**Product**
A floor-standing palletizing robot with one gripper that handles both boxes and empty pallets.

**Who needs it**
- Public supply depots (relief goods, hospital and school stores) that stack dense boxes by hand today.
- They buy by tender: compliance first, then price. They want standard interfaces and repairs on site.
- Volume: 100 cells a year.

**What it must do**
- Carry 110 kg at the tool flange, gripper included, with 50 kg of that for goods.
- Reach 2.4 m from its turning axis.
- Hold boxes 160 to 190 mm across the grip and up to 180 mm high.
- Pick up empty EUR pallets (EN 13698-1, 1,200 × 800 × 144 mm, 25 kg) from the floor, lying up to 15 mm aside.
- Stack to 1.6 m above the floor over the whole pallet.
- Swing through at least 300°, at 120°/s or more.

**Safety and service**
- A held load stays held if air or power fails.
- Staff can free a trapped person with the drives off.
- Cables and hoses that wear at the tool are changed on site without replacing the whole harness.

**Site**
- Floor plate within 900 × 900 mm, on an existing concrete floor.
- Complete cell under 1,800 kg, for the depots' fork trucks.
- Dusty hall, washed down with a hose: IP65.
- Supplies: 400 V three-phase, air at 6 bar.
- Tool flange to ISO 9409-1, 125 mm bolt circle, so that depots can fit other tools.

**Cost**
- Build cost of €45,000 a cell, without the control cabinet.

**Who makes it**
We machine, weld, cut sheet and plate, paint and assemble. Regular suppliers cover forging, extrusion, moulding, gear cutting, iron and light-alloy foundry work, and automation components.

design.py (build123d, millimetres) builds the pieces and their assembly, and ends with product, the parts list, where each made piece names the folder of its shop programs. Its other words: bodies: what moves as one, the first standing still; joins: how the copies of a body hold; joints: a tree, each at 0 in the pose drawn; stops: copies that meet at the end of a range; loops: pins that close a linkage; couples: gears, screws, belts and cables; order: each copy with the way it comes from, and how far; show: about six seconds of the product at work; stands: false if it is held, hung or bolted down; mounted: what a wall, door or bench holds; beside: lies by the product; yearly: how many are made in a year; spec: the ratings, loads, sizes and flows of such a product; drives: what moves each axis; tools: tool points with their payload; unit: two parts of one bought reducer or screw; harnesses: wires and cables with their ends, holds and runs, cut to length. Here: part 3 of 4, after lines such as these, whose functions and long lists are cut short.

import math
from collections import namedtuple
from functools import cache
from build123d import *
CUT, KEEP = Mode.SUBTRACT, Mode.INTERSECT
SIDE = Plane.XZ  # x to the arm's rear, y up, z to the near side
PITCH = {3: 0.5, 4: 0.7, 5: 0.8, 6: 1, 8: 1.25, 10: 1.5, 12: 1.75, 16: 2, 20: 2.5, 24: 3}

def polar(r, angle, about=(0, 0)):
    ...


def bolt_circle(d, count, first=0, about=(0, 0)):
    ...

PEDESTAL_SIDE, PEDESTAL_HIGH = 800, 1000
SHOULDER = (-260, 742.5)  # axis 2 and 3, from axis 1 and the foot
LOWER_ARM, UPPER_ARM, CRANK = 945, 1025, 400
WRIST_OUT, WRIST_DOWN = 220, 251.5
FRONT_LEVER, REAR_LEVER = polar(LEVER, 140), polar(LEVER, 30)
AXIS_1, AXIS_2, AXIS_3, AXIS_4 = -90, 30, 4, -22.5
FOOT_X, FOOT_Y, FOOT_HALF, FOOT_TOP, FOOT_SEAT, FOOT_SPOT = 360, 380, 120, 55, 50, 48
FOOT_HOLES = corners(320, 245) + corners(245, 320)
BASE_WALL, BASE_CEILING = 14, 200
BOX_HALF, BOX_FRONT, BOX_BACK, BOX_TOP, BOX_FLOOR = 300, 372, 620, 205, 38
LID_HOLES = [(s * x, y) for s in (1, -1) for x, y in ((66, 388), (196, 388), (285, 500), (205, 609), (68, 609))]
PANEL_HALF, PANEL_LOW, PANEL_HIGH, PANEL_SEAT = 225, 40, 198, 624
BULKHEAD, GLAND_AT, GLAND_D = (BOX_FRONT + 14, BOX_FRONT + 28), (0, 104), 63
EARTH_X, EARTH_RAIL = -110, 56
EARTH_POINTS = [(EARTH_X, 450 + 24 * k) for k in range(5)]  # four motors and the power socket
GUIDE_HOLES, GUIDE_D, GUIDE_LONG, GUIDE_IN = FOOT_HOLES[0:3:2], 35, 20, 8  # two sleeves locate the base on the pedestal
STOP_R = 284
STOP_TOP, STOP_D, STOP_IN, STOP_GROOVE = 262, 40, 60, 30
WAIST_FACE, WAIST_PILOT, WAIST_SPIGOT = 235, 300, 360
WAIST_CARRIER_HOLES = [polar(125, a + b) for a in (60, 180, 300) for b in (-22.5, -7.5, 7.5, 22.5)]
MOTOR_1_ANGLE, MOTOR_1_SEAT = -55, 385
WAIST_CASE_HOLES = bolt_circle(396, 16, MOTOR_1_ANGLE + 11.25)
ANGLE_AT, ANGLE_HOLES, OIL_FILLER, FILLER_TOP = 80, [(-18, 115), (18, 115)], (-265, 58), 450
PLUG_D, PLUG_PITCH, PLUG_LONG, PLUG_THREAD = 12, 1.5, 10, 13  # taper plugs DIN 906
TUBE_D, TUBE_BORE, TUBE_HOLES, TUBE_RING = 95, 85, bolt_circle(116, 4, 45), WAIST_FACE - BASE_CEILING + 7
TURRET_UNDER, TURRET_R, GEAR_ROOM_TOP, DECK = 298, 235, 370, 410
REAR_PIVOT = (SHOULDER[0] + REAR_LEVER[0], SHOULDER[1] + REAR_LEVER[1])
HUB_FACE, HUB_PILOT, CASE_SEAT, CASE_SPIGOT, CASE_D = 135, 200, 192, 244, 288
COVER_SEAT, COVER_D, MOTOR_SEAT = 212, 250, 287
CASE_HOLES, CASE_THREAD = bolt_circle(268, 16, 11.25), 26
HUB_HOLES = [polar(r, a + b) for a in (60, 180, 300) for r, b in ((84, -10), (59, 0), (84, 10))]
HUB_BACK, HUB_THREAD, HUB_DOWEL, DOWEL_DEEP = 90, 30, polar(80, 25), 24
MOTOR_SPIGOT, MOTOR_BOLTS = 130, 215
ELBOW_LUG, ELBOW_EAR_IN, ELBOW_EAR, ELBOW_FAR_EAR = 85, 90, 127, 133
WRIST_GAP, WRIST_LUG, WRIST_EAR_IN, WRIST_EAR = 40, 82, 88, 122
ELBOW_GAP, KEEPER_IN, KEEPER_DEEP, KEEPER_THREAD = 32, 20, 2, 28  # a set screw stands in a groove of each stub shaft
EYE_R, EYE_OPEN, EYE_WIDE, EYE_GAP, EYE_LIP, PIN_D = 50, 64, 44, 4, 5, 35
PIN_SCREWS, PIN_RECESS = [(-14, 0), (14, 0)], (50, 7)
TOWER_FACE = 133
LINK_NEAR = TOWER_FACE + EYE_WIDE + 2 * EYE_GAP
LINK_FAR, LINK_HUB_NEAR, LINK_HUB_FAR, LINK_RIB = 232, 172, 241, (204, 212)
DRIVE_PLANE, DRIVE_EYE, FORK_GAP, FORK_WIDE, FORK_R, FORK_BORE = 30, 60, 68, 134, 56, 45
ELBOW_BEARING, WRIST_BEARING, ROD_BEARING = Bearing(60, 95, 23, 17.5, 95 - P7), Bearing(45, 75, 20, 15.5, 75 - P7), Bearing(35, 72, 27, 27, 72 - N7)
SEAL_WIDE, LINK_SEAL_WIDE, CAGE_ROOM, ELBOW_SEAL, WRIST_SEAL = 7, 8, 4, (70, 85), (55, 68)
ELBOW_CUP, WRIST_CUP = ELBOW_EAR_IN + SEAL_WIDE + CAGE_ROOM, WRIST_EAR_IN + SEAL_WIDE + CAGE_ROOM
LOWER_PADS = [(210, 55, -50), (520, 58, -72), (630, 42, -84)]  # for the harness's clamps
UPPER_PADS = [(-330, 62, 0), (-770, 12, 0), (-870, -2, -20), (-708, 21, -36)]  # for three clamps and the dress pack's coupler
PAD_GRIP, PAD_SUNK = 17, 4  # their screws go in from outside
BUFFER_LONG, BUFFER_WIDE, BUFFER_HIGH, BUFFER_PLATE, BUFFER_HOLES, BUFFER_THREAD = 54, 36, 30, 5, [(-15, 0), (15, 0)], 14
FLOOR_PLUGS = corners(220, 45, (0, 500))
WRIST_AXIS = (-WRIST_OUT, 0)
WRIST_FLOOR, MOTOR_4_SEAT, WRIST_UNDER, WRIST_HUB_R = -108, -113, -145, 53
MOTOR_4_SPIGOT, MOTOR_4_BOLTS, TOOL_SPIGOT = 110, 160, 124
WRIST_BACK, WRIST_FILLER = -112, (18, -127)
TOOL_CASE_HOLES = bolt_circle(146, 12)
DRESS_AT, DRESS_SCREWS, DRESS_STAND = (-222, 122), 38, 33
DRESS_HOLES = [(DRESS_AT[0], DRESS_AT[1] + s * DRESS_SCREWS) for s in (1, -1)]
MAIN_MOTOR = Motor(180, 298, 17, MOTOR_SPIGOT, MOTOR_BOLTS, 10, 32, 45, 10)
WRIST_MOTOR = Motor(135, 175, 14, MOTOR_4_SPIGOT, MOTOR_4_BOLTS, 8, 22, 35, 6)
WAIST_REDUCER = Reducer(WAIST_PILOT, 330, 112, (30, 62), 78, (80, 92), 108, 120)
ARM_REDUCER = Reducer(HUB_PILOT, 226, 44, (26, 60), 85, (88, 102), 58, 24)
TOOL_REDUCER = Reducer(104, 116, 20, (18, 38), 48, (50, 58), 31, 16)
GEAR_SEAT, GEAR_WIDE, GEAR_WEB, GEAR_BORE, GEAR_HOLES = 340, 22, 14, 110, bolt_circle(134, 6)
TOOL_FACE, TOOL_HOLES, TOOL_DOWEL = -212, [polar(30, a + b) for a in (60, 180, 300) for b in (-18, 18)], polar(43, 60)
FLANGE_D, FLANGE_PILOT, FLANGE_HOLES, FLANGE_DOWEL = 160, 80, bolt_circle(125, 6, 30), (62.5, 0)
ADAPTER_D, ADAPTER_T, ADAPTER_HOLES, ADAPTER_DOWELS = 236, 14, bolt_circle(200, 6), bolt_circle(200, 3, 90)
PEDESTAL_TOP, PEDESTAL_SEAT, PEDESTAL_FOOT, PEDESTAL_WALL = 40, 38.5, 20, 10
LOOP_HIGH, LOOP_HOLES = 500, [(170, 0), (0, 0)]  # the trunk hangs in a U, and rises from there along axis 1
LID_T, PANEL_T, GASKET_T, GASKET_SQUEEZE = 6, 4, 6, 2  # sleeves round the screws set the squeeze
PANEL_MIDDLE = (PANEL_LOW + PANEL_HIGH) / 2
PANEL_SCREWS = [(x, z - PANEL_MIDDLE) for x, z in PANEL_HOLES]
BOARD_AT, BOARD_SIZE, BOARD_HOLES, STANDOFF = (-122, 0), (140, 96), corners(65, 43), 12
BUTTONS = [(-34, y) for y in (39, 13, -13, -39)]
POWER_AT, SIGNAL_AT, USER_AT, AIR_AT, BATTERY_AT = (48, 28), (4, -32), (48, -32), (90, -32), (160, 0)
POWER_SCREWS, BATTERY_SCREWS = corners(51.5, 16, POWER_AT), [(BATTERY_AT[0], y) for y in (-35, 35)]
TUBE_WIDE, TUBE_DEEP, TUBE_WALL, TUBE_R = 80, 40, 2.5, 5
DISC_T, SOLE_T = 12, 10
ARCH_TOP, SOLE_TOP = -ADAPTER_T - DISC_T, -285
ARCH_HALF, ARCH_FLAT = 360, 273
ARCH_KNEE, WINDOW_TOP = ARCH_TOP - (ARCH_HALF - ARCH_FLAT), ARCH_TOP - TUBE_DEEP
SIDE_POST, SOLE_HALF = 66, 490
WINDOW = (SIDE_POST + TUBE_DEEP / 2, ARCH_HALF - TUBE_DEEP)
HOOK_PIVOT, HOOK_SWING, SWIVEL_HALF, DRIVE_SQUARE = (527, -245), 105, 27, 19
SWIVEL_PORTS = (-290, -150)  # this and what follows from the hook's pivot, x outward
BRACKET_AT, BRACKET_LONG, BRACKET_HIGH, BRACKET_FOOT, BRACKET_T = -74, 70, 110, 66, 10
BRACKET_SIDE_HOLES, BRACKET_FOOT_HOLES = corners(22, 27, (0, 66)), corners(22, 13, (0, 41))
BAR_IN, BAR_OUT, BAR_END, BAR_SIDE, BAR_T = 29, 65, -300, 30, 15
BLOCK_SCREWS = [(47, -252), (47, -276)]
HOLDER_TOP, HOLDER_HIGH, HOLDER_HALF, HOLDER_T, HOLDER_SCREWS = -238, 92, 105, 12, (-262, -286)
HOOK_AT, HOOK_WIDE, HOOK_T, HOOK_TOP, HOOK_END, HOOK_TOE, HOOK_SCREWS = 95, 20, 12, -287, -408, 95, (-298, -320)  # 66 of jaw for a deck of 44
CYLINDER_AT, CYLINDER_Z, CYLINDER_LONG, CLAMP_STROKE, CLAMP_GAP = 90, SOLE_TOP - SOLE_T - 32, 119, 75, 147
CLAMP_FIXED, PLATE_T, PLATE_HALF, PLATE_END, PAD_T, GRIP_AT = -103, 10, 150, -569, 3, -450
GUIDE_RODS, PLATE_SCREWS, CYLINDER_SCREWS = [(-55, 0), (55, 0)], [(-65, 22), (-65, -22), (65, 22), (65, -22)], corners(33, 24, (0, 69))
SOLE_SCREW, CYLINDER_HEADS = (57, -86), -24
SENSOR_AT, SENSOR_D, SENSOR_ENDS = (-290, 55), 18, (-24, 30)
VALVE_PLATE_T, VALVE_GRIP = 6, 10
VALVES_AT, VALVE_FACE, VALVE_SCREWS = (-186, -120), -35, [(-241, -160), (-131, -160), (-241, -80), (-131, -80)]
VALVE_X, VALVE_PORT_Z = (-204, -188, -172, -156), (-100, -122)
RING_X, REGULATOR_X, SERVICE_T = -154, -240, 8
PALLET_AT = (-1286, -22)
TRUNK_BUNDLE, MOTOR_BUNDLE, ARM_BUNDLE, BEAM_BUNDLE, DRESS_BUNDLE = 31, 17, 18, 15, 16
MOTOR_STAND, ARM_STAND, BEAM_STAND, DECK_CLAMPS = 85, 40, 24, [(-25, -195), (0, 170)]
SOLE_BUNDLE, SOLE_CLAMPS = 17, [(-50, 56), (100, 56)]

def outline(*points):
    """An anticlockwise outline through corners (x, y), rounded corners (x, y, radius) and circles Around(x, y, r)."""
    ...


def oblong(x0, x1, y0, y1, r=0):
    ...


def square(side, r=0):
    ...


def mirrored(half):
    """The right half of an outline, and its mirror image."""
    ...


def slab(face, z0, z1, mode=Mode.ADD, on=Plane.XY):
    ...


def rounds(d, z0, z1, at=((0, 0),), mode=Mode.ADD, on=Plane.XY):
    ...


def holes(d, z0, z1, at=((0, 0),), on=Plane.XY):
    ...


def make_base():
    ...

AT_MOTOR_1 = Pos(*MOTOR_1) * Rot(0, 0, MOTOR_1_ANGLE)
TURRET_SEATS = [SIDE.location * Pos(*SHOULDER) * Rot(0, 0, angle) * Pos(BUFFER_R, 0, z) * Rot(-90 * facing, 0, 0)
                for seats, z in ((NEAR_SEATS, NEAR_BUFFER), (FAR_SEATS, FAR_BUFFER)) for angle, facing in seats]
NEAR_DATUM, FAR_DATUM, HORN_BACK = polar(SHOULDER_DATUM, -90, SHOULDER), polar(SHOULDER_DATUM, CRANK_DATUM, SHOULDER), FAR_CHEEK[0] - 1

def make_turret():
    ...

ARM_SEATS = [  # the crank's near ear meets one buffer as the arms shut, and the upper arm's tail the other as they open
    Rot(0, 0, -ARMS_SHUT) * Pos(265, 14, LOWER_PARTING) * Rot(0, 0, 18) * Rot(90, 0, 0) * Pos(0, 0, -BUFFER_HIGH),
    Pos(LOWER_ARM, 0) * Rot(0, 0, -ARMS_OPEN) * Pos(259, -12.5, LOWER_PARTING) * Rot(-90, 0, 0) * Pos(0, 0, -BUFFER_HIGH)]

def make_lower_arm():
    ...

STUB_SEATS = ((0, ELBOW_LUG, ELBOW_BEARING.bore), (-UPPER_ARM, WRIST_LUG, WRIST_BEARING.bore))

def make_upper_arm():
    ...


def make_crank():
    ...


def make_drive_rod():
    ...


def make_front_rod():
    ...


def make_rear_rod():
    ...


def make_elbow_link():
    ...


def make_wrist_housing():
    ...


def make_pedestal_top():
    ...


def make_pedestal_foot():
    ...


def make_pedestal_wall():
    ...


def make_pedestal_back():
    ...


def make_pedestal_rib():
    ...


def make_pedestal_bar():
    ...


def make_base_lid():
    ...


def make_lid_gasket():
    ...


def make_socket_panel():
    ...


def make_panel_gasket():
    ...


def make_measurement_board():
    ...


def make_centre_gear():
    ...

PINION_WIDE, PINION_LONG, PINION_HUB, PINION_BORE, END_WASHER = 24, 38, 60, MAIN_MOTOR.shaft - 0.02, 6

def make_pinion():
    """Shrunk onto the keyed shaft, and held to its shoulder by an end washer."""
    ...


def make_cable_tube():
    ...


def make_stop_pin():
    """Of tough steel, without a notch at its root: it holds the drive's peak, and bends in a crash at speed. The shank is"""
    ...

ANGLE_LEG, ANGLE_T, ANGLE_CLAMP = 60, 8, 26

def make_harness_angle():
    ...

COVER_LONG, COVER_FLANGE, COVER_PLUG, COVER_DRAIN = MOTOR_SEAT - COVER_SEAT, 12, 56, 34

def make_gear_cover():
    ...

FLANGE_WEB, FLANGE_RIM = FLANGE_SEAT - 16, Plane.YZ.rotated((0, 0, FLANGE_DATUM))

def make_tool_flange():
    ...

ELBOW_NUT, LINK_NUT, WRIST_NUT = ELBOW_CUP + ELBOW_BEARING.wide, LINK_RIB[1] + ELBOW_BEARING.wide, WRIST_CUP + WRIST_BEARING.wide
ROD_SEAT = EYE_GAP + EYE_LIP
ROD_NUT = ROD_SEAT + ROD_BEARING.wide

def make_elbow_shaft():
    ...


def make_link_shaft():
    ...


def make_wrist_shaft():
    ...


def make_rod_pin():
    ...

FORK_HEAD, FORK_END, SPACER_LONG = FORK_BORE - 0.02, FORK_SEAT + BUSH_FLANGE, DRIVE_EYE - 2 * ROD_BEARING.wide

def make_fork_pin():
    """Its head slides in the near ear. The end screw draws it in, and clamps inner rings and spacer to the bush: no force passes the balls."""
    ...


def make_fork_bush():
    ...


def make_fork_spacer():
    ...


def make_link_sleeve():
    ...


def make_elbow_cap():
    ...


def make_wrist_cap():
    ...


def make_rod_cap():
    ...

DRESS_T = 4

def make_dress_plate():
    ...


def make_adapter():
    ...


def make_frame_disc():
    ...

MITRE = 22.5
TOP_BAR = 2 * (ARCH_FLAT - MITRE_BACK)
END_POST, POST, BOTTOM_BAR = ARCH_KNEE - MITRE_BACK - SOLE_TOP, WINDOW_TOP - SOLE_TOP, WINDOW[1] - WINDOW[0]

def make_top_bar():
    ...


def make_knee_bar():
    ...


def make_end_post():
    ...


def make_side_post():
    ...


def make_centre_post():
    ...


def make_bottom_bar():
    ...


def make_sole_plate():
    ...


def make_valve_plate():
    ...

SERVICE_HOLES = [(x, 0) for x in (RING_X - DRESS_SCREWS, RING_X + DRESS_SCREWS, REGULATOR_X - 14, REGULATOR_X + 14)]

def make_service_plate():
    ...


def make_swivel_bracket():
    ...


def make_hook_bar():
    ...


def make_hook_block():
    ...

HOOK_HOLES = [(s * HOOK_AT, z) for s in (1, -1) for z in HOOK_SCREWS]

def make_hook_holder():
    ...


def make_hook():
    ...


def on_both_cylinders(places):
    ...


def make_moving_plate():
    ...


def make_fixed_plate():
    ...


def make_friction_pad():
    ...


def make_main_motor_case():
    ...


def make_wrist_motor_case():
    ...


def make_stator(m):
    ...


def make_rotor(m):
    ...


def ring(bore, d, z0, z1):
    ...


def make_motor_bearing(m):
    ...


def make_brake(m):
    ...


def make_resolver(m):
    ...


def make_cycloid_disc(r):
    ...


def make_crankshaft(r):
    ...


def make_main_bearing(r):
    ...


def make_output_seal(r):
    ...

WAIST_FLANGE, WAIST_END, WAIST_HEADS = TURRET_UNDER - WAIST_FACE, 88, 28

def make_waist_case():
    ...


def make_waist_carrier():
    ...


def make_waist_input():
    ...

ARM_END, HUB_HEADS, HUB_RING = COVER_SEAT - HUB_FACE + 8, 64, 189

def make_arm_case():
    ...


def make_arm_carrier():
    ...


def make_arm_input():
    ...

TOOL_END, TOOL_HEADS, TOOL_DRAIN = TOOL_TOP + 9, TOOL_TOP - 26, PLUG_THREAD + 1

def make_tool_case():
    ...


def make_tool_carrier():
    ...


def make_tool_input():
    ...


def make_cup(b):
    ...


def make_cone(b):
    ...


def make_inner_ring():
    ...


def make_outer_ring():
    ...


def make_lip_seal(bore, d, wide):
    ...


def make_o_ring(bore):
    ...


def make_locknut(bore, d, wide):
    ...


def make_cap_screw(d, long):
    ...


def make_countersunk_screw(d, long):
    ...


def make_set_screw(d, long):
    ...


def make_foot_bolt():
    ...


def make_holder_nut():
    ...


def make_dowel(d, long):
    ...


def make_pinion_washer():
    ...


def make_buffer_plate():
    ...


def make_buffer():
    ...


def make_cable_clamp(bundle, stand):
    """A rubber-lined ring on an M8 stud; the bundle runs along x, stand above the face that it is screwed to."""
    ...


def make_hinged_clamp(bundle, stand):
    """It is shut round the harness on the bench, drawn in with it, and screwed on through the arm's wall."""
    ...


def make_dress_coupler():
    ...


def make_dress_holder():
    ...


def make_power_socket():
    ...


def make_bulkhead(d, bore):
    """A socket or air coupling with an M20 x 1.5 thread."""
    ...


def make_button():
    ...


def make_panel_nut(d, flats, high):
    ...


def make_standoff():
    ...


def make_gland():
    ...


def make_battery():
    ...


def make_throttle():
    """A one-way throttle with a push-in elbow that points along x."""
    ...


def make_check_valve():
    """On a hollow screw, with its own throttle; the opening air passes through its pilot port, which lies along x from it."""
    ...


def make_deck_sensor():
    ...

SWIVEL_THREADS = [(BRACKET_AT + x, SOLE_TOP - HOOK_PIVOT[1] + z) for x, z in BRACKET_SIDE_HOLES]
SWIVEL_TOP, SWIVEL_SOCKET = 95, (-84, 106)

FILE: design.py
def make_swivel_unit():
    half, shell = SWIVEL_HALF, outline((-137, -38), (50, -38, 30), (88, 8, 50), (52, 77, 46), (-137, 77))
    with BuildPart() as unit:
        slab(shell, -half, half, on=SIDE)
        chamfer(unit.faces().filter_by(SIDE).edges(), 3)
        slab(Face(shell.outer_wire().offset_2d(1), [shell.outer_wire().offset_2d(-1.5)]), -0.75, 0.75, CUT, SIDE)  # seam of the two shells
        slab(oblong(-25, 25, 5, SWIVEL_TOP - 2, 9), -280, -137, on=Plane.YZ)
        for x0, x1 in ((-310, -278), (-163, -137)):
            slab(oblong(-26, 26, 4, SWIVEL_TOP, 6), x0, x1, on=Plane.YZ)
        rounds(44, -324, -310, [(0, 50)], on=Plane.YZ)
        slab(outline((-128, 76), (-14, 76), (-22, 90), (-66, 90), (-74, 116, 5), (-94, 116, 5), (-104, 90), (-128, 88)), -17, 17, on=SIDE)  # sensor cassette
        rounds(12, 60, 82, [(0, 30)], on=Plane.YZ)  # manual release
        for s in (1, -1):
            slab(oblong(-26, 46, 36, 50, 4), s * (half - 3), s * half, CUT, SIDE)
            holes(8, s * half, s * (half - 14), SWIVEL_THREADS, SIDE)
            holes(9, s * half, s * (half - 4), [(64, 22), (-123, 62), (-123, -22)], SIDE)  # the shells' screws
        holes(30.05, -half, half, on=SIDE)
        holes(40, -12.05, 12.05, on=SIDE)
        holes(10, SWIVEL_TOP - 8, SWIVEL_TOP, [(x, 0) for x in SWIVEL_PORTS])
    return unit.part


SHAFT_END = BAR_SIDE + BAR_T - 0.5


def make_swivel_shaft():
    with BuildPart() as shaft:
        rounds(30, -BAR_SIDE, BAR_SIDE, on=SIDE)
        rounds(39, -12, 12, on=SIDE)
        slab(square(DRIVE_SQUARE - 0.04, 1), -SHAFT_END, SHAFT_END, on=SIDE)
        for s in (1, -1):
            holes(8, s * SHAFT_END, s * (SHAFT_END - 20), on=SIDE)
    return shaft.part


CYLINDER_PORTS = [(22, -14), (98, 12)]  # along the body, and height


def make_clamp_cylinder():
    """A guided cylinder of 50 bore: its rear face at y = 0, and the stroke toward +y."""
    with BuildPart() as body:
        slab(oblong(-74, 74, -32, 32, 3), 0, -CYLINDER_LONG, on=SIDE)
        for x in (-20, 20):  # switch slots
            slab(oblong(x - 3, x + 3, 27, 32), 0, -CYLINDER_LONG, CUT, SIDE)
        holes(25.05, 0, -CYLINDER_LONG, GUIDE_RODS, SIDE)
        holes(50, -10, -10 - 20 - CLAMP_STROKE, on=SIDE)
        holes(20.05, -20, -CYLINDER_LONG, on=SIDE)
        holes(8, 0, -18, PLATE_SCREWS, SIDE)
        holes(8.6, -32, 32, CYLINDER_SCREWS)
        holes(14, -32, CYLINDER_HEADS, CYLINDER_SCREWS)
        holes(10, 16, 32, [(s * (CYLINDER_AT - SOLE_SCREW[0]), SOLE_SCREW[1] - CLAMP_FIXED) for s in (1, -1)])
        for s in (1, -1):
            holes(10, s * 74, s * 68, CYLINDER_PORTS, Plane.YZ)
    return body.part


def make_clamp_yoke():
    with BuildPart() as yoke:
        slab(oblong(-73, 73, -30, 30, 3), 16 - CLAMP_GAP, -CLAMP_GAP, on=SIDE)
        rounds(25, 28, 16 - CLAMP_GAP, GUIDE_RODS, on=SIDE)
        rounds(20, -10, 16 - CLAMP_GAP, on=SIDE)
        rounds(49.9, -10, -30, on=SIDE)
        holes(8, 16 - CLAMP_GAP, -CLAMP_GAP, PLATE_SCREWS, SIDE)
    return yoke.part


def make_valve_terminal():
    """Its back at z = 0: a bus node with inputs, four valve places and a supply plate."""
    with BuildPart() as terminal:
        slab(oblong(-64, 64, -48, 48, 3), 0, 12)
        slab(oblong(-48, 48, -48, 48), 12, 36)
        slab(oblong(-66, -46, -33, 33, 3), 12, 80)
        for x0, x1 in ((-46, -27), (39, 49)):
            slab(oblong(x0, x1, -48, 48, 3), 12, 72)
        slab(oblong(49, 64, -33, 33, 3), 12, 70)
        holes(8, -66, -61, [(-21, 62), (21, 62)], Plane.YZ)  # tie rods
        screws = [(x - VALVES_AT[0], z - VALVES_AT[1]) for x, z in VALVE_SCREWS]
        holes(5.5, 0, 12, screws)
        holes(10, VALVE_GRIP, 12, screws)
    return terminal.part


def make_valve():
    with BuildPart() as valve:
        slab(oblong(-7.5, 7.5, -48, 22, 1), 36, 72)
        holes(7, 69, 72, [(0, -24), (0, 12)])
    return valve.part


def make_solenoid():
    with BuildPart() as coil:
        slab(outline((22, 36), (48, 36), (48, 14), (54, 14), (54, 68, 4), (22, 76, 2)), -7, 7, on=Plane.YZ)
    return coil.part


def make_regulator():
    with BuildPart() as regulator:
        slab(oblong(-32, 36, -24, 12, 3), 0, 26)
        rounds(24, -12, -36, [(-18, 13)], on=SIDE)
        rounds(18, -12, -28, [(26, 13)], on=SIDE)  # pressure switch
        holes(6.6, 0, 26, [(-14, 0), (14, 0)])
        holes(11, 9, 26, [(-14, 0), (14, 0)])
    return regulator.part


def make_pallet():
    """EN 13698-1, 800 x 1200 x 144."""
    runners, rows = ((-400, -300), (-72.5, 72.5), (300, 400)), ((-600, -455), (-72.5, 72.5), (455, 600))
    with BuildPart() as pallet:
        for x0, x1 in runners:
            slab(oblong(x0, x1, -600, 600), 0, 22)
            for y0, y1 in rows:
                slab(oblong(x0 + 1, x1 - 1, y0 + 1, y1 - 1), 22, 100)
        for y0, y1 in rows:
            slab(oblong(-399.5, 399.5, y0 + 0.5, y1 - 0.5), 100, 122)
        for x0, x1 in ((-400, -255), (-214, -114), (-72.5, 72.5), (114, 214), (255, 400)):
            slab(oblong(x0, x1, -600, 600), 122, 144)
        slab(outline(*mirrored([(382, -601), (401, -582), (401, 582), (382, 601)])), 0, 144, KEEP)
    return pallet.part


# ---- Where the links stand ----
UPRIGHT, FLIP = Rot(90, 0, 0), Rot(180, 0, 0)
SIDES = (Location(), FLIP)  # near, far
LEAN = 90 + AXIS_2
ELBOW = polar(LOWER_ARM, LEAN, SHOULDER)
WRIST = polar(-UPPER_ARM, AXIS_3, ELBOW)
FOOT = Pos(0, 0, PEDESTAL_HIGH)


def link(at, angle=0):
    return FOOT * UPRIGHT * Pos(*at) * Rot(0, 0, angle)


def up(z):
    return Pos(0, 0, z)


def pattern(places, points, z=0, turn=Location()):
    return [place * Pos(x, y, z) * turn for place in places for x, y in points]


ON_LOWER, ON_UPPER, ON_CRANK = link(SHOULDER, LEAN), link(ELBOW, AXIS_3), link(SHOULDER, AXIS_3)
ON_DRIVE_ROD = link(polar(CRANK, AXIS_3, SHOULDER), LEAN) * up(-DRIVE_PLANE)
ON_REAR_ROD = link(REAR_PIVOT, LEAN) * up(-LINK_FAR - EYE_GAP - EYE_WIDE / 2)
ON_FRONT_ROD = link(WRIST) * Pos(*FRONT_LEVER, -TOWER_FACE - EYE_GAP - EYE_WIDE / 2) * Rot(0, 0, AXIS_3)
ON_WRIST = FOOT * Pos(WRIST[0], 0, WRIST[1])
ON_GRIPPER = ON_WRIST * Pos(*WRIST_AXIS, -WRIST_DOWN) * Rot(0, 0, AXIS_4)
ON_PANEL = FOOT * Plane((0, PANEL_SEAT + GASKET_T - GASKET_SQUEEZE, PANEL_MIDDLE), (-1, 0, 0), (0, 1, 0)).location
ON_BOARD = ON_PANEL * Pos(*BOARD_AT, PANEL_T - STANDOFF) * FLIP
ON_LID = FOOT * up(BOX_TOP + GASKET_T - GASKET_SQUEEZE)
GASKET_SLEEVES = pattern([ON_PANEL], PANEL_SCREWS, 0, FLIP) + pattern([ON_LID], LID_HOLES, 0, FLIP)
GLAND = FOOT * UPRIGHT * Pos(*GLAND_AT, -BULKHEAD[1]) * FLIP

CHEEKS = [link(SHOULDER) * side for side in SIDES]
WAIST, WAIST_GEARS = FOOT * up(WAIST_FACE), FOOT * Rot(0, 0, MOTOR_1_ANGLE)
HUBS = [ON_LOWER * up(HUB_FACE), ON_CRANK * FLIP * up(HUB_FACE)]
COVERS = [CHEEKS[0] * up(COVER_SEAT), CHEEKS[1] * up(COVER_SEAT) * Rot(0, 0, 180)]
MOTORS = [FOOT * AT_MOTOR_1 * up(MOTOR_1_SEAT) * Rot(0, 0, 90), *[cheek * up(MOTOR_SEAT) for cheek in CHEEKS]]
ROTORS = [FOOT * AT_MOTOR_1 * up(MOTOR_1_SEAT), *MOTORS[1:]]
PINION = FOOT * AT_MOTOR_1 * up(GEAR_SEAT - 1)
MOTOR_4, TOOL_CASE = ON_WRIST * Pos(*WRIST_AXIS, MOTOR_4_SEAT), ON_WRIST * Pos(*WRIST_AXIS, TOOL_FACE)
TOOL_HUB = TOOL_CASE * Rot(0, 0, AXIS_4)
OIL_PLUGS = [FOOT * Pos(*OIL_FILLER, FILLER_TOP),
             *[cover * Pos(0, s * (COVER_D / 2 - 1), z) * Rot(-90 * s, 0, 0) for cover in COVERS for s, z in ((1, COVER_PLUG), (-1, COVER_DRAIN))],
             ON_WRIST * Pos(WRIST_BACK, *WRIST_FILLER) * Rot(0, 90, 0), TOOL_HUB * FLIP]

ELBOWS, WRISTS = [link(ELBOW) * side for side in SIDES], [link(WRIST) * side for side in SIDES]
ELBOW_BEARINGS = [*[side * up(ELBOW_CUP) for side in ELBOWS], ELBOWS[0] * up(-LINK_RIB[0]), ELBOWS[1] * up(LINK_RIB[1])]
LINK_SEALS = [ELBOWS[1] * up(ELBOW_FAR_EAR - LINK_SEAL_WIDE), ELBOWS[1] * up(LINK_HUB_NEAR + LINK_SEAL_WIDE) * FLIP]
ROD_PINS = [  # on the turret, the link's rear, the link's front and the wrist
    link(REAR_PIVOT) * up(-LINK_FAR) * FLIP, link(ELBOW) * Pos(*REAR_LEVER, -LINK_FAR) * FLIP,
    link(ELBOW) * Pos(*FRONT_LEVER, -LINK_NEAR), link(WRIST) * Pos(*FRONT_LEVER, -TOWER_FACE) * FLIP]
FORKS = [ON_DRIVE_ROD, ON_DRIVE_ROD * Pos(LOWER_ARM, 0)]
ROD_BEARINGS = [pin * up(ROD_SEAT) for pin in ROD_PINS] + [fork * side * up(-DRIVE_EYE / 2) for fork in FORKS for side in SIDES]
PIN_BACKS = [pin * FLIP * up(grip) for pin, grip in zip(ROD_PINS, (LINK_FAR + HORN_BACK, *[LINK_FAR - LINK_NEAR - PIN_RECESS[1]] * 2, TOWER_FACE - WRIST_EAR_IN))]
KEEPERS = [ON_UPPER * Pos(x, KEEPER_DEEP - d / 2, s * (face - KEEPER_IN)) * UPRIGHT for x, face, d in STUB_SEATS for s in (1, -1)]
STOP_PIN = FOOT * Pos(-STOP_R, 0, TURRET_UNDER)
BUFFERS = [FOOT * place for place in TURRET_SEATS] + [ON_LOWER * place for place in ARM_SEATS]

ON_BAR = Plane.YZ.offset(-ANGLE_AT).location * Pos(0, LOOP_HIGH)
TRUNK_CLAMPS = [FOOT * Plane((0, ANGLE_AT, DECK + ANGLE_CLAMP), (0, 0, 1), (0, -1, 0)).location, *pattern([ON_BAR], LOOP_HOLES, 0, Rot(0, 0, 90))]
MOTOR_CLAMPS = pattern([FOOT], DECK_CLAMPS, DECK, Rot(0, 0, 90))
ARM_PADS = [ON_LOWER * Pos(*at) for at in LOWER_PADS] + [ON_UPPER * Plane(at, (-1, 0, 0), (0, 1, 0)).location for at in UPPER_PADS]
ARM_CLAMPS, BEAM_CLAMPS, COUPLER = ARM_PADS[:4], ARM_PADS[4:6], ARM_PADS[6]
ON_TOWER = link(WRIST) * up(-WRIST_EAR_IN)

ENDS = [ON_GRIPPER, ON_GRIPPER * Rot(0, 0, 180)]  # right, left
HOOKS = [end * Pos(HOOK_PIVOT[0], 0, HOOK_PIVOT[1]) for end in ENDS]
HOOK_SIDES = [hook * UPRIGHT * up(s * (BAR_SIDE + BAR_T)) for hook in HOOKS for s in (1, -1)]
HOLDERS = [hook * Plane.YZ.offset(BAR_OUT).location for hook in HOOKS]
BRACKETS = [hook * Pos(BRACKET_AT, 0, SOLE_TOP - HOOK_PIVOT[1]) * Rot(0, 0, a) * Pos(0, SWIVEL_HALF) for hook in HOOKS for a in (180, 0)]
CYLINDERS = [ON_GRIPPER * Pos(s * CYLINDER_AT, CLAMP_FIXED, CYLINDER_Z) for s in (1, -1)]
ON_CLAMP = ON_GRIPPER * Pos(0, CLAMP_FIXED, CYLINDER_Z) * UPRIGHT
ON_VALVE_PLATE = ON_GRIPPER * Pos(0, VALVE_FACE) * UPRIGHT
ON_SERVICE = ON_GRIPPER * Pos(0, TUBE_WIDE / 2 + SERVICE_T, ARCH_TOP - TUBE_DEEP / 2) * UPRIGHT
ON_REGULATOR = ON_SERVICE * Pos(REGULATOR_X, 0) * Rot(0, 180, 0)
DRESS_HOLDERS = [ON_TOWER * Pos(*DRESS_AT, DRESS_T), ON_SERVICE * Pos(RING_X, 0) * Rot(0, 180, 0) * Rot(0, 0, 90)]
HOSE_CLAMPS = pattern([ON_GRIPPER], SOLE_CLAMPS, SOLE_TOP)

THROTTLES = [ON_GRIPPER * Pos(s * (HOOK_PIVOT[0] + x), 0, HOOK_PIVOT[1] + SWIVEL_TOP) * Rot(0, 0, 90) for s in (1, -1) for x in SWIVEL_PORTS] + [
    cylinder * Plane((s * 74, *CYLINDER_PORTS[0]), (0, 1, 0), (s, 0, 0)).location for cylinder, s in zip(CYLINDERS, (1, -1))]
CHECK_VALVES = [cylinder * Plane((s * 74, *CYLINDER_PORTS[1]), (0, 0, -1), (s, 0, 0)).location for cylinder, s in zip(CYLINDERS, (1, -1))]
DECK_SENSOR = ON_GRIPPER * Pos(*SENSOR_AT, SOLE_TOP)


def at_all(places, piece):
    return [place * piece for place in places]


def raised(places, *heights):
    return [place * up(z) for place in places for z in heights]


def discs(places, r):
    return at_all([place * up(sum(r.discs) / 2) * side * up(0.5) for place in places for side in SIDES], make_cycloid_disc(r))


def crankshafts(places, r):
    return at_all(pattern(places, bolt_circle(2 * r.crank_r, 3)), make_crankshaft(r))


def main_bearings(places, r):
    return at_all(raised(places, 14, r.discs[1]), make_main_bearing(r))


def motor_bearings(places, m):
    return at_all(raised(places, 8, 0.63 * m.long), make_motor_bearing(m))


if __name__ == "__main__":
    assembly = Compound(children=[
        Location() * make_pedestal_foot(),  # Pedestal foot-1
        *at_all([Rot(0, 0, a) * Pos(0, PEDESTAL_SIDE / 2, PEDESTAL_FOOT) * UPRIGHT for a in (90, 180, 270)], make_pedestal_wall()),  # Pedestal wall
        Pos(0, PEDESTAL_SIDE / 2, PEDESTAL_FOOT) * UPRIGHT * make_pedestal_back(),  # Pedestal back-1
        *at_all([Rot(0, 0, a) * Pos(PEDESTAL_WALL - PEDESTAL_SIDE / 2, 275, PEDESTAL_FOOT) * UPRIGHT for a in (0, 90, 180, 270)], make_pedestal_rib()),  # Pedestal rib
        ON_BAR * up(-PEDESTAL_WALL) * make_pedestal_bar(),  # Pedestal bar-1
        FOOT * up(-PEDESTAL_SEAT) * make_pedestal_top(),  # Pedestal top-1
        *at_all(pattern([FOOT], GUIDE_HOLES, -GUIDE_IN), ring(26, GUIDE_D, 0, GUIDE_LONG)),  # Guide sleeve
        Pos(*PALLET_AT) * make_pallet(),  # Pallet-1

        FOOT * make_base(),  # Base-1
        *at_all(pattern([FOOT], FOOT_HOLES, FOOT_SEAT), ring(25, 44, 0, 4)),  # Foot washer
        *at_all(pattern([FOOT], FOOT_HOLES, FOOT_SEAT + 4), make_foot_bolt()),  # Foot bolt
        FOOT * up(BOX_TOP) * make_lid_gasket(),  # Lid gasket-1
        ON_LID * make_base_lid(),  # Base lid-1
        *at_all(pattern([ON_LID], LID_HOLES, LID_T), make_countersunk_screw(6, 20)),  # Lid screw
        ON_PANEL * up(GASKET_SQUEEZE - GASKET_T) * make_panel_gasket(),  # Panel gasket-1
        *at_all(GASKET_SLEEVES, ring(6.2, 10, 0, GASKET_T - GASKET_SQUEEZE)),  # Gasket sleeve
        ON_PANEL * make_socket_panel(),  # Socket panel-1
        *at_all(pattern([ON_PANEL], PANEL_SCREWS, PANEL_T), make_cap_screw(6, 16)),  # Panel screw
        ON_PANEL * Pos(*POWER_AT, PANEL_T) * make_power_socket(),  # Power socket-1
        *at_all(pattern([ON_PANEL], POWER_SCREWS, PANEL_T + 4), make_cap_screw(4, 8)),  # Socket screw
        ON_PANEL * Pos(*SIGNAL_AT, PANEL_T) * make_bulkhead(17, 13),  # Signal socket-1
        ON_PANEL * Pos(*USER_AT, PANEL_T) * make_bulkhead(23, 19),  # User socket-1
        ON_PANEL * Pos(*AIR_AT, PANEL_T) * make_bulkhead(18, 10),  # Air inlet-1
        *at_all(pattern([ON_PANEL], BUTTONS, PANEL_T), make_button()),  # Brake button
        *at_all(pattern([ON_PANEL], [SIGNAL_AT, USER_AT, AIR_AT], 0, FLIP), make_panel_nut(20, 24, 4)),  # Socket nut
        *at_all(pattern([ON_PANEL], BUTTONS, 0, FLIP), make_panel_nut(12, 14, 3)),  # Button nut
        ON_PANEL * Pos(*BATTERY_AT) * make_battery(),  # Battery-1
        *at_all(pattern([ON_PANEL], BATTERY_SCREWS, PANEL_T), ring(4.5, 7, 0, 1)),  # Battery washer
        *at_all(pattern([ON_PANEL], BATTERY_SCREWS, PANEL_T + 1), make_cap_screw(4, 12)),  # Battery screw
        *at_all(pattern([ON_BOARD], BOARD_HOLES, -STANDOFF), make_standoff()),  # Standoff
        ON_BOARD * make_measurement_board(),  # Measurement board-1
        *at_all(pattern([ON_BOARD], BOARD_HOLES, 1.6), make_cap_screw(3, 8)),  # Board screw
        *at_all(pattern([FOOT], EARTH_POINTS, EARTH_RAIL), ring(6.4, 11, 0, 0.7)),  # Earth washer
        *at_all(pattern([FOOT], EARTH_POINTS, EARTH_RAIL + 0.7), make_cap_screw(6, 12)),  # Earth screw
        *at_all(pattern([FOOT], FLOOR_PLUGS, BOX_FLOOR), make_set_screw(8, 12)),  # Floor plug
        GLAND * make_gland(),  # Cable gland-1

        WAIST * make_waist_carrier(),  # Waist carrier-1
        WAIST * make_waist_case(),  # Waist case-1
        WAIST_GEARS * up(WAIST_FACE) * make_waist_input(),  # Waist input-1
        *discs([WAIST], WAIST_REDUCER),  # Waist disc
        *crankshafts([WAIST], WAIST_REDUCER),  # Waist crankshaft
        *main_bearings([WAIST], WAIST_REDUCER),  # Waist bearing
        WAIST * make_output_seal(WAIST_REDUCER),  # Waist seal-1
        WAIST * up(WAIST_END - 3.5) * make_o_ring(355),  # Waist O-ring-1
        *at_all(pattern([FOOT], WAIST_CARRIER_HOLES, BASE_CEILING, FLIP), make_cap_screw(16, 60)),  # Waist carrier screw
        *at_all(pattern([WAIST], WAIST_CASE_HOLES, WAIST_HEADS, FLIP), make_cap_screw(12, 55)),  # Waist case screw
        WAIST_GEARS * up(GEAR_SEAT) * make_centre_gear(),  # Centre gear-1
        *at_all(pattern([WAIST_GEARS], GEAR_HOLES, GEAR_SEAT + GEAR_WEB), make_cap_screw(8, 25)),  # Gear screw
        PINION * make_pinion(),  # Pinion-1
        PINION * FLIP * make_pinion_washer(),  # Pinion washer-1
        PINION * FLIP * up(END_WASHER) * make_countersunk_screw(8, 25),  # Pinion screw-1
        FOOT * up(BASE_CEILING) * make_cable_tube(),  # Cable tube-1
        FOOT * up(BASE_CEILING + TUBE_RING) * make_o_ring(90),  # Tube O-ring-1
        *at_all(pattern([FOOT], TUBE_HOLES, BASE_CEILING - 8, FLIP), make_cap_screw(6, 20)),  # Tube screw
        FOOT * up(DECK + 3) * FLIP * make_lip_seal(TUBE_D, 120, 12),  # Tube seal-1

        FOOT * make_turret(),  # Turret-1
        STOP_PIN * make_stop_pin(),  # Stop pin-1
        STOP_PIN * Pos(0, STOP_D / 2 - KEEPER_DEEP + 16, STOP_GROOVE) * Rot(-90, 0, 0) * make_set_screw(8, 16),  # Stop screw-1
        *at_all(BUFFERS, make_buffer_plate()),  # Buffer plate
        *at_all(BUFFERS, make_buffer()),  # Buffer
        *at_all(pattern(BUFFERS, BUFFER_HOLES, BUFFER_PLATE), make_countersunk_screw(6, 16)),  # Buffer screw
        FOOT * Pos(0, ANGLE_AT, DECK) * make_harness_angle(),  # Harness angle-1
        *at_all(pattern([FOOT], ANGLE_HOLES, DECK + ANGLE_T), make_cap_screw(8, 20)),  # Angle screw
        *at_all(TRUNK_CLAMPS, make_cable_clamp(TRUNK_BUNDLE, ANGLE_AT)),  # Turret clamp
        *at_all(MOTOR_CLAMPS, make_cable_clamp(MOTOR_BUNDLE, MOTOR_STAND)),  # Deck clamp
        *at_all(HUBS, make_arm_carrier()),  # Arm carrier
        *at_all(raised(CHEEKS, HUB_FACE), make_arm_case()),  # Arm case
        *at_all(raised(CHEEKS, HUB_FACE), make_arm_input()),  # Arm input
        *at_all([cheek * up(HUB_FACE + ARM_REDUCER.gears[0] - 1) * FLIP for cheek in CHEEKS], make_cap_screw(8, 35)),  # Input screw
        *discs(HUBS, ARM_REDUCER),  # Arm disc
        *crankshafts(HUBS, ARM_REDUCER),  # Arm crankshaft
        *main_bearings(HUBS, ARM_REDUCER),  # Arm bearing
        *at_all(HUBS, make_output_seal(ARM_REDUCER)),  # Arm seal
        *at_all(raised(HUBS, ARM_END - 3.5), make_o_ring(239)),  # Cover O-ring
        *at_all(raised(HUBS, 0.9), make_o_ring(HUB_RING)),  # Hub O-ring
        *at_all(pattern(HUBS, [HUB_DOWEL], -20), make_dowel(16, 40)),  # Hub dowel
        *at_all(pattern(HUBS, HUB_HOLES, HUB_HEADS), make_cap_screw(16, 90)),  # Hub screw
        *at_all(COVERS, make_gear_cover()),  # Gear cover
        *at_all(pattern(COVERS, CASE_HOLES, COVER_FLANGE), make_cap_screw(10, 50)),  # Cover screw
        *at_all(OIL_PLUGS, make_set_screw(PLUG_D, PLUG_LONG)),  # Oil plug
        *at_all(MOTORS, make_main_motor_case()),  # Motor case
        *at_all(MOTORS, make_stator(MAIN_MOTOR)),  # Motor stator
        *at_all(ROTORS, make_rotor(MAIN_MOTOR)),  # Motor rotor
        *motor_bearings(MOTORS, MAIN_MOTOR),  # Motor bearing
        *at_all(MOTORS, make_brake(MAIN_MOTOR)),  # Motor brake
        *at_all(MOTORS, make_resolver(MAIN_MOTOR)),  # Motor resolver
        *at_all(raised(MOTORS, -3.5), make_o_ring(125)),  # Motor O-ring
        *at_all(pattern(MOTORS, bolt_circle(MOTOR_BOLTS, 4, 45), MAIN_MOTOR.flange), make_cap_screw(10, 30)),  # Motor screw

        ON_LOWER * make_lower_arm(),  # Lower arm-1
        ON_CRANK * make_crank(),  # Crank-1
        ON_UPPER * make_upper_arm(),  # Upper arm-1
        ON_DRIVE_ROD * make_drive_rod(),  # Drive rod-1
        ON_REAR_ROD * make_rear_rod(),  # Rear rod-1
        ON_FRONT_ROD * make_front_rod(),  # Front rod-1
        ELBOWS[0] * make_elbow_link(),  # Elbow link-1
        *at_all(ARM_CLAMPS, make_hinged_clamp(ARM_BUNDLE, ARM_STAND)),  # Arm clamp
        *at_all(BEAM_CLAMPS, make_hinged_clamp(BEAM_BUNDLE, BEAM_STAND)),  # Beam clamp
        COUPLER * make_dress_coupler(),  # Dress coupler-1
        *at_all([pad * FLIP * up(PAD_GRIP) for pad in ARM_PADS], make_countersunk_screw(8, 30)),  # Clamp screw
        *at_all(raised(KEEPERS, 25), make_set_screw(8, 25)),  # Keeper screw
        ELBOWS[0] * up(ELBOW_LUG) * make_elbow_shaft(),  # Elbow shaft-1
        ELBOWS[1] * up(ELBOW_LUG) * make_link_shaft(),  # Link shaft-1
        ELBOWS[1] * up(ELBOW_NUT) * make_link_sleeve(),  # Link sleeve-1
        *at_all(ELBOW_BEARINGS, make_cup(ELBOW_BEARING)),  # Elbow cup
        *at_all(ELBOW_BEARINGS, make_cone(ELBOW_BEARING)),  # Elbow cone
        *at_all([ELBOWS[0] * up(ELBOW_NUT), ELBOWS[1] * up(LINK_NUT)], make_locknut(60, 80, 11)),  # Elbow nut
        *at_all(raised(ELBOWS, ELBOW_EAR_IN), make_lip_seal(*ELBOW_SEAL, SEAL_WIDE)),  # Elbow seal
        *at_all(LINK_SEALS, make_lip_seal(ELBOW_SEAL[0], ELBOW_BEARING.d, LINK_SEAL_WIDE)),  # Link seal
        *at_all([ELBOWS[0] * up(ELBOW_EAR), ELBOWS[1] * up(LINK_HUB_FAR)], make_elbow_cap()),  # Elbow cap
        *at_all(FORKS, make_fork_pin()),  # Fork pin
        *at_all([fork * FLIP * up(DRIVE_EYE / 2) for fork in FORKS], make_fork_bush()),  # Fork bush
        *at_all(FORKS, make_fork_spacer()),  # Fork spacer
        *at_all([fork * FLIP * up(FORK_END) for fork in FORKS], ring(13, 50, 0, END_WASHER)),  # Fork washer
        *at_all([fork * FLIP * up(FORK_END + END_WASHER) for fork in FORKS], make_cap_screw(12, 30)),  # Fork screw
        *at_all(ROD_PINS, make_rod_pin()),  # Rod pin
        *at_all(pattern(PIN_BACKS[:1], PIN_SCREWS), make_countersunk_screw(8, 80)),  # Horn screw
        *at_all(pattern(PIN_BACKS[1:], PIN_SCREWS), make_countersunk_screw(8, 30)),  # Pin screw
        *at_all(ROD_BEARINGS, make_inner_ring()),  # Inner ring
        *at_all(ROD_BEARINGS, make_outer_ring()),  # Outer ring
        *at_all(raised(ROD_PINS, ROD_NUT), make_locknut(PIN_D, 52, 8)),  # Rod nut
        *at_all(raised(ROD_PINS, EYE_GAP + EYE_WIDE), make_rod_cap()),  # Rod cap

        ON_WRIST * make_wrist_housing(),  # Wrist housing-1
        *at_all(raised(WRISTS, WRIST_LUG), make_wrist_shaft()),  # Wrist shaft
        *at_all(raised(WRISTS, WRIST_CUP), make_cup(WRIST_BEARING)),  # Wrist cup
        *at_all(raised(WRISTS, WRIST_CUP), make_cone(WRIST_BEARING)),  # Wrist cone
        *at_all(raised(WRISTS, WRIST_NUT), make_locknut(45, 65, 10)),  # Wrist nut
        *at_all(raised(WRISTS, WRIST_EAR_IN), make_lip_seal(*WRIST_SEAL, SEAL_WIDE)),  # Wrist seal
        *at_all(raised(WRISTS, WRIST_EAR), make_wrist_cap()),  # Wrist cap
        MOTOR_4 * make_wrist_motor_case(),  # Wrist motor case-1
        MOTOR_4 * make_stator(WRIST_MOTOR),  # Wrist motor stator-1
        MOTOR_4 * make_rotor(WRIST_MOTOR),  # Wrist motor rotor-1
        *motor_bearings([MOTOR_4], WRIST_MOTOR),  # Wrist motor bearing
        MOTOR_4 * make_brake(WRIST_MOTOR),  # Wrist motor brake-1
        MOTOR_4 * make_resolver(WRIST_MOTOR),  # Wrist motor resolver-1
        MOTOR_4 * up(-3.5) * make_o_ring(105),  # Wrist motor O-ring-1
        *at_all(pattern([MOTOR_4], bolt_circle(MOTOR_4_BOLTS, 4, 45), WRIST_MOTOR.flange), make_cap_screw(8, 30)),  # Wrist motor screw
        TOOL_CASE * make_tool_case(),  # Tool case-1
        TOOL_CASE * make_tool_input(),  # Tool input-1
        TOOL_CASE * up(TOOL_REDUCER.gears[0] - 1) * FLIP * make_cap_screw(6, 30),  # Tool input screw-1
        TOOL_HUB * make_tool_carrier(),  # Tool carrier-1
        *discs([TOOL_HUB], TOOL_REDUCER),  # Tool disc
        *crankshafts([TOOL_HUB], TOOL_REDUCER),  # Tool crankshaft
        *main_bearings([TOOL_HUB], TOOL_REDUCER),  # Tool bearing
        TOOL_CASE * make_output_seal(TOOL_REDUCER),  # Tool seal-1
        TOOL_CASE * up(TOOL_END - 3.5) * make_o_ring(119),  # Tool O-ring-1
        *at_all(pattern([TOOL_CASE], TOOL_CASE_HOLES, TOOL_HEADS, FLIP), make_cap_screw(6, 40)),  # Tool case screw
        ON_GRIPPER * make_tool_flange(),  # Tool flange-1
        *at_all(pattern([ON_GRIPPER], TOOL_HOLES, FLANGE_WEB, FLIP), make_cap_screw(10, 30)),  # Flange screw
        ON_TOWER * make_dress_plate(),  # Dress plate-1
        *at_all(DRESS_HOLDERS, make_dress_holder()),  # Dress holder
        *at_all(pattern([ON_TOWER], DRESS_HOLES, DRESS_T + 5), make_cap_screw(6, 25)),  # Dress screw

        ON_GRIPPER * make_adapter(),  # Adapter-1
        *at_all(pattern([ON_GRIPPER], FLANGE_HOLES, -ADAPTER_T, FLIP), make_countersunk_screw(10, 30)),  # Adapter screw
        *at_all([ON_GRIPPER * Pos(*FLANGE_DOWEL, -12), *pattern([ON_GRIPPER], ADAPTER_DOWELS, ARCH_TOP + 1), TOOL_HUB * Pos(*TOOL_DOWEL, -12)], make_dowel(10, 24)),  # Dowel
        *at_all(pattern([ON_GRIPPER], ADAPTER_HOLES), make_cap_screw(10, 25)),  # Gripper screw
        ON_GRIPPER * up(ARCH_TOP) * make_frame_disc(),  # Frame disc-1
        ON_GRIPPER * Pos(-TOP_BAR / 2, 0, ARCH_TOP - TUBE_DEEP / 2) * make_top_bar(),  # Top bar-1
        *at_all(pattern(ENDS, [(TOP_BAR / 2, 0)], ARCH_TOP - TUBE_DEEP / 2, Rot(0, 2 * MITRE, 0)), make_knee_bar()),  # Knee bar
        *at_all(pattern(ENDS, [(ARCH_HALF - TUBE_DEEP / 2, 0)], SOLE_TOP + END_POST, Rot(0, 90, 0)), make_end_post()),  # End post
        *at_all(pattern(ENDS, [(SIDE_POST, 0)], WINDOW_TOP, Rot(0, 90, 0)), make_side_post()),  # Side post
        ON_GRIPPER * up(WINDOW_TOP) * Rot(0, 90, 0) * make_centre_post(),  # Centre post-1
        *at_all(pattern(ENDS, [(WINDOW[0], 0)], SOLE_TOP + TUBE_DEEP / 2), make_bottom_bar()),  # Bottom bar
        ON_GRIPPER * up(SOLE_TOP - SOLE_T) * make_sole_plate(),  # Sole plate-1
        ON_VALVE_PLATE * up(-VALVE_PLATE_T) * make_valve_plate(),  # Valve plate-1
        ON_SERVICE * make_service_plate(),  # Service plate-1
        ON_VALVE_PLATE * Pos(*VALVES_AT) * make_valve_terminal(),  # Valve terminal-1
        *at_all(pattern([ON_VALVE_PLATE], [(x, VALVES_AT[1]) for x in VALVE_X]), make_valve()),  # Valve
        *at_all(pattern([ON_VALVE_PLATE], [(x, VALVES_AT[1]) for x in VALVE_X]), make_solenoid()),  # Solenoid
        *at_all(pattern([ON_VALVE_PLATE], VALVE_SCREWS, VALVE_GRIP), make_cap_screw(5, 16)),  # Valve screw
        ON_REGULATOR * make_regulator(),  # Regulator-1
        *at_all(pattern([ON_SERVICE], SERVICE_HOLES[:2], -5, FLIP), make_cap_screw(6, 12)),  # Ring screw
        *at_all(pattern([ON_SERVICE], SERVICE_HOLES[2:], -9, FLIP), make_cap_screw(6, 16)),  # Regulator screw
        *at_all(THROTTLES, make_throttle()),  # Throttle
        *at_all(CHECK_VALVES, make_check_valve()),  # Check valve
        DECK_SENSOR * make_deck_sensor(),  # Deck sensor-1
        DECK_SENSOR * up(-SOLE_T) * FLIP * make_panel_nut(SENSOR_D, 24, 4),  # Sensor nut-1
        *at_all(HOSE_CLAMPS, make_cable_clamp(SOLE_BUNDLE, ARM_STAND)),  # Sole clamp

        *at_all(HOOKS, make_swivel_unit()),  # Swivel unit
        *at_all(HOOKS, make_swivel_shaft()),  # Swivel shaft
        *at_all(BRACKETS, make_swivel_bracket()),  # Swivel bracket
        *at_all(pattern(BRACKETS, BRACKET_FOOT_HOLES, BRACKET_T), make_cap_screw(8, 20)),  # Bracket screw
        *at_all(pattern([bracket * UPRIGHT for bracket in BRACKETS], BRACKET_SIDE_HOLES, -BRACKET_T, FLIP), make_cap_screw(8, 20)),  # Swivel screw
        *at_all(raised([hook * UPRIGHT for hook in HOOKS], BAR_SIDE, -BAR_SIDE - BAR_T), make_hook_bar()),  # Hook bar
        *at_all([face * side for face, side in zip(HOOK_SIDES, SIDES * 2)], ring(8.4, 30, 0, 3)),  # Shaft washer
        *at_all([face * side * up(3) for face, side in zip(HOOK_SIDES, SIDES * 2)], make_cap_screw(8, 20)),  # Shaft screw
        *at_all(HOOKS, make_hook_block()),  # Hook block
        *at_all([face * Pos(*p) * side for face, side in zip(HOOK_SIDES, SIDES * 2) for p in BLOCK_SCREWS], make_countersunk_screw(8, 30)),  # Block screw
        *at_all(HOLDERS, make_hook_holder()),  # Hook holder
        *at_all(pattern(HOLDERS, [(0, z) for z in HOLDER_SCREWS], HOLDER_T), make_cap_screw(8, 55)),  # Holder screw
        *at_all(pattern(HOLDERS, [(0, z) for z in HOLDER_SCREWS], -30, FLIP), make_holder_nut()),  # Holder nut
        *at_all(pattern(HOOKS, [(BAR_OUT + HOLDER_T, s * HOOK_AT) for s in (1, -1)], 0, UPRIGHT), make_hook()),  # Hook
        *at_all(pattern(HOLDERS, HOOK_HOLES, HOLDER_T + HOOK_T), ring(8.4, 16, 0, 1.6)),  # Hook washer
        *at_all(pattern(HOLDERS, HOOK_HOLES, HOLDER_T + HOOK_T + 1.6), make_cap_screw(8, 25)),  # Hook screw

        *at_all(CYLINDERS, make_clamp_cylinder()),  # Clamp cylinder
        *at_all(CYLINDERS, make_clamp_yoke()),  # Clamp yoke
        *at_all(pattern(CYLINDERS, CYLINDER_SCREWS, CYLINDER_HEADS, FLIP), make_cap_screw(8, 65)),  # Cylinder screw
        *at_all(pattern([ON_GRIPPER], [(s * SOLE_SCREW[0], SOLE_SCREW[1]) for s in (1, -1)], SOLE_TOP), make_cap_screw(10, 25)),  # Sole screw
        ON_CLAMP * make_fixed_plate(),  # Fixed plate-1
        ON_CLAMP * up(-CLAMP_GAP - PLATE_T) * make_moving_plate(),  # Moving plate-1
        *at_all(raised([ON_CLAMP], -PAD_T, -CLAMP_GAP), make_friction_pad()),  # Friction pad
        *at_all(pattern([ON_CLAMP, ON_CLAMP * up(-CLAMP_GAP) * FLIP], on_both_cylinders(PLATE_SCREWS), PLATE_T), make_cap_screw(8, 25)),  # Plate screw
    ])


# ---- Pieces ----
def copies(name, first, last=None):
    """copies("Pin", 3) is Pin-1 to Pin-3; copies("Pin", 4, 6) is Pin-4 to Pin-6."""
    return [f"{name}-{k}" for k in (range(first, last + 1) if last else range(1, first + 1))]


def made(material, finish, *names):
    return {name: {"folder": name.lower().replace(" ", "_"), "material": material, "finish": finish} for name in names}


def bought(what, finish, grams, **more):
    return {"bought": what, "finish": finish, "grams": grams, **more}


def standard(sizes, finish="blackened steel"):
    return {name: {"bought": size, "finish": finish} for name, size in sizes.items()}


def threads(d, z0, z1, at=((0, 0),), on=Plane.XY, male=False, pitch=None):
    ends = [[[round(v, 2) for v in on.from_local_coords((x, y, z))] for z in (z0, z1)] for x, y in at]
    return [{"male": male, "d": d, "pitch": pitch or PITCH[d], "from": start, "to": end} for start, end in ends]


GREY, GREEN = "#8e8e94 paint", "#0b6b12 paint"
SERVO = "AC servo motor 400 V 5 kW, 20 N m rated at 2400 rpm, 50 N m peak, 4000 rpm at most, with resolver and 24 V brake"
WRIST_SERVO = "AC servo motor 400 V 1.5 kW, 5 N m rated at 2900 rpm, 14 N m peak, 4000 rpm at most, with resolver and 24 V brake"
WAIST_GEARBOX = "hollow cycloidal reducer 35.6:1, 2000 N m rated, 5000 N m peak, with main bearings for 14 kN m of tilt, 28 in a stop"

ARM_GEARBOX = "cycloidal reducer 185:1, 3100 N m rated, 7800 N m peak, with main bearings for 7 kN m of tilt, 14 in a stop"
TOOL_GEARBOX = "cycloidal reducer 57:1, 410 N m rated, 1000 N m peak, with main bearings"
SWIVEL = "pneumatic toggle swivel actuator, 50 bore, 105 degrees, 6 bar, with 24 V sensor cassette"
GUIDED = "guided pneumatic cylinder, 50 bore, 75 stroke, 6 bar, with magnetic switches"
BUFFER = "block buffer 54 x 36 x 30, polyurethane 92 Shore A on a steel plate"
VALVES = "valve terminal 24 V 6 W with bus node, inputs and four bistable 5/2 valves"

# Iron castings and weldments are stress relieved, and A356 is heat treated to T6, before machining; 42CrMo4 comes quenched and tempered.
PIECES = {
    **made("structural steel S355", "#94949a paint", "Pedestal foot", "Pedestal wall", "Pedestal back", "Pedestal rib", "Pedestal bar", "Pedestal top"),
    **made("ductile iron", GREY, "Base", "Turret", "Lower arm", "Upper arm", "Crank", "Drive rod", "Gear cover"),
    **made("aluminium A356", GREY, "Front rod", "Rear rod", "Elbow link", "Wrist housing"),
    **made("aluminium 6061-T6", GREY, "Base lid", "Elbow cap", "Wrist cap", "Rod cap"),
    **made("mild steel S235", "zinc steel", "Socket panel", "Harness angle"),
    **made("foam", "black rubber", "Lid gasket", "Panel gasket"),  # closed-cell EPDM
    **made("FR4", "green plastic", "Measurement board"),
    **made("alloy steel 42CrMo4", "steel", "Centre gear", "Pinion", "Elbow shaft", "Link shaft",
           "Wrist shaft", "Rod pin", "Fork pin", "Tool flange"),
    **made("steel C45", "steel", "Cable tube", "Fork bush", "Fork spacer", "Link sleeve"),
    **made("structural steel S355", "steel", "Stop pin"),
    **made("aluminium 5052-H32", "#8a0a8a paint", "Dress plate"),
    **made("aluminium 7075-T6", "#c9c400 paint", "Adapter"),
    **made("mild steel S235", GREEN, "Frame disc", "Top bar", "Knee bar", "End post", "Side post",
           "Centre post", "Bottom bar", "Sole plate", "Valve plate", "Service plate"),
    **made("aluminium 6061-T6", "aluminium", "Swivel bracket"),
    **made("aluminium 6061-T6", "#1b1b1d paint", "Hook bar", "Hook block"),
    **made("aluminium 6061-T6", "#1f7f96 paint", "Hook holder"),
    **made("structural steel S355", "zinc steel", "Hook"),
    **made("aluminium 6061-T6", "#3d2466 paint", "Fixed plate", "Moving plate"),
    **made("rubber NR", "#3d2466 plastic", "Friction pad"),  # bare rubber, dyed through

    "Motor case": bought(SERVO, GREY, 7000),
    "Motor stator": bought(SERVO, "copper", 10500),
    "Motor rotor": bought(SERVO, "steel", 7000, threads=threads(8, -MAIN_MOTOR.shaft_long, 20 - MAIN_MOTOR.shaft_long)),
    "Motor bearing": bought(SERVO, "steel", 370),
    "Motor brake": bought(SERVO, "blackened steel", 2800),
    "Motor resolver": bought(SERVO, "brass", 250),
    "Wrist motor case": bought(WRIST_SERVO, GREY, 2400),
    "Wrist motor stator": bought(WRIST_SERVO, "copper", 3300),
    "Wrist motor rotor": bought(WRIST_SERVO, "steel", 2200, threads=threads(6, -WRIST_MOTOR.shaft_long, 20 - WRIST_MOTOR.shaft_long)),
    "Wrist motor bearing": bought(WRIST_SERVO, "steel", 110),
    "Wrist motor brake": bought(WRIST_SERVO, "blackened steel", 1000),
    "Wrist motor resolver": bought(WRIST_SERVO, "brass", 150),
    "Waist case": bought(WAIST_GEARBOX, GREY, 23000),
    "Waist carrier": bought(WAIST_GEARBOX, "steel", 27000, threads=threads(16, 0, 28, WAIST_CARRIER_HOLES)),
    "Waist input": bought(WAIST_GEARBOX, "steel", 2000, threads=threads(8, GEAR_SEAT - WAIST_FACE, WAIST_REDUCER.gears[1] + 1, GEAR_HOLES)),
    "Waist disc": bought(WAIST_GEARBOX, "blackened steel", 4500),
    "Waist crankshaft": bought(WAIST_GEARBOX, "steel", 1400),
    "Waist bearing": bought(WAIST_GEARBOX, "chrome", 1500),
    "Waist seal": bought(WAIST_GEARBOX, "black plastic", 120),
    "Arm case": bought(ARM_GEARBOX, GREY, 8000),
    "Arm carrier": bought(ARM_GEARBOX, "steel", 14000),
    "Arm input": bought(ARM_GEARBOX, "steel", 400),
    "Arm disc": bought(ARM_GEARBOX, "blackened steel", 2700),
    "Arm crankshaft": bought(ARM_GEARBOX, "steel", 1100),
    "Arm bearing": bought(ARM_GEARBOX, "chrome", 800),
    "Arm seal": bought(ARM_GEARBOX, "black plastic", 80),
    "Tool case": bought(TOOL_GEARBOX, GREY, 4000),
    "Tool carrier": bought(TOOL_GEARBOX, "steel", 2000, threads=[*threads(10, 0, 17, TOOL_HOLES), *threads(PLUG_D, 0, PLUG_THREAD, pitch=PLUG_PITCH)]),
    "Tool input": bought(TOOL_GEARBOX, "steel", 200),
    "Tool disc": bought(TOOL_GEARBOX, "blackened steel", 350),
    "Tool crankshaft": bought(TOOL_GEARBOX, "steel", 150),
    "Tool bearing": bought(TOOL_GEARBOX, "chrome", 60),
    "Tool seal": bought(TOOL_GEARBOX, "black plastic", 20),

    "Elbow cup": bought("taper roller bearing 32012 X, 60 x 95 x 23", "steel", 200),
    "Elbow cone": bought("taper roller bearing 32012 X, 60 x 95 x 23", "steel", 400),
    "Wrist cup": bought("taper roller bearing 32009 X, 45 x 75 x 20", "steel", 120),
    "Wrist cone": bought("taper roller bearing 32009 X, 45 x 75 x 20", "steel", 220),
    "Inner ring": bought("double-row angular-contact ball bearing 3207-2RS C3, 35 x 72 x 27", "steel", 240),
    "Outer ring": bought("double-row angular-contact ball bearing 3207-2RS C3, 35 x 72 x 27", "steel", 200),
    "Elbow nut": bought("self-locking locknut KM 12, M60 x 2", "steel", 170, threads=threads(60, 0, 11, pitch=2)),
    "Wrist nut": bought("self-locking locknut KM 9, M45 x 1.5", "steel", 120, threads=threads(45, 0, 10, pitch=1.5)),
    "Rod nut": bought("self-locking locknut KM 7, M35 x 1.5", "steel", 60, threads=threads(35, 0, 8, pitch=1.5)),
    "Tube seal": bought("radial lip seal 95 x 120 x 12", "black rubber", 60, material="rubber NBR"),
    "Elbow seal": bought("radial lip seal 70 x 85 x 7", "black rubber", 20, material="rubber NBR"),
    "Link seal": bought("radial lip seal 70 x 95 x 8", "black rubber", 35, material="rubber NBR"),
    "Wrist seal": bought("radial lip seal 55 x 68 x 7", "black rubber", 15, material="rubber NBR"),
    "Buffer": bought(BUFFER, "black rubber", 50, material="rubber PU"),
    "Buffer plate": bought(BUFFER, "zinc steel", 70),

    "Power socket": bought("modular heavy-duty socket 16 B, 12 poles and leading earth, 690 V 40 A", "aluminium", 320),
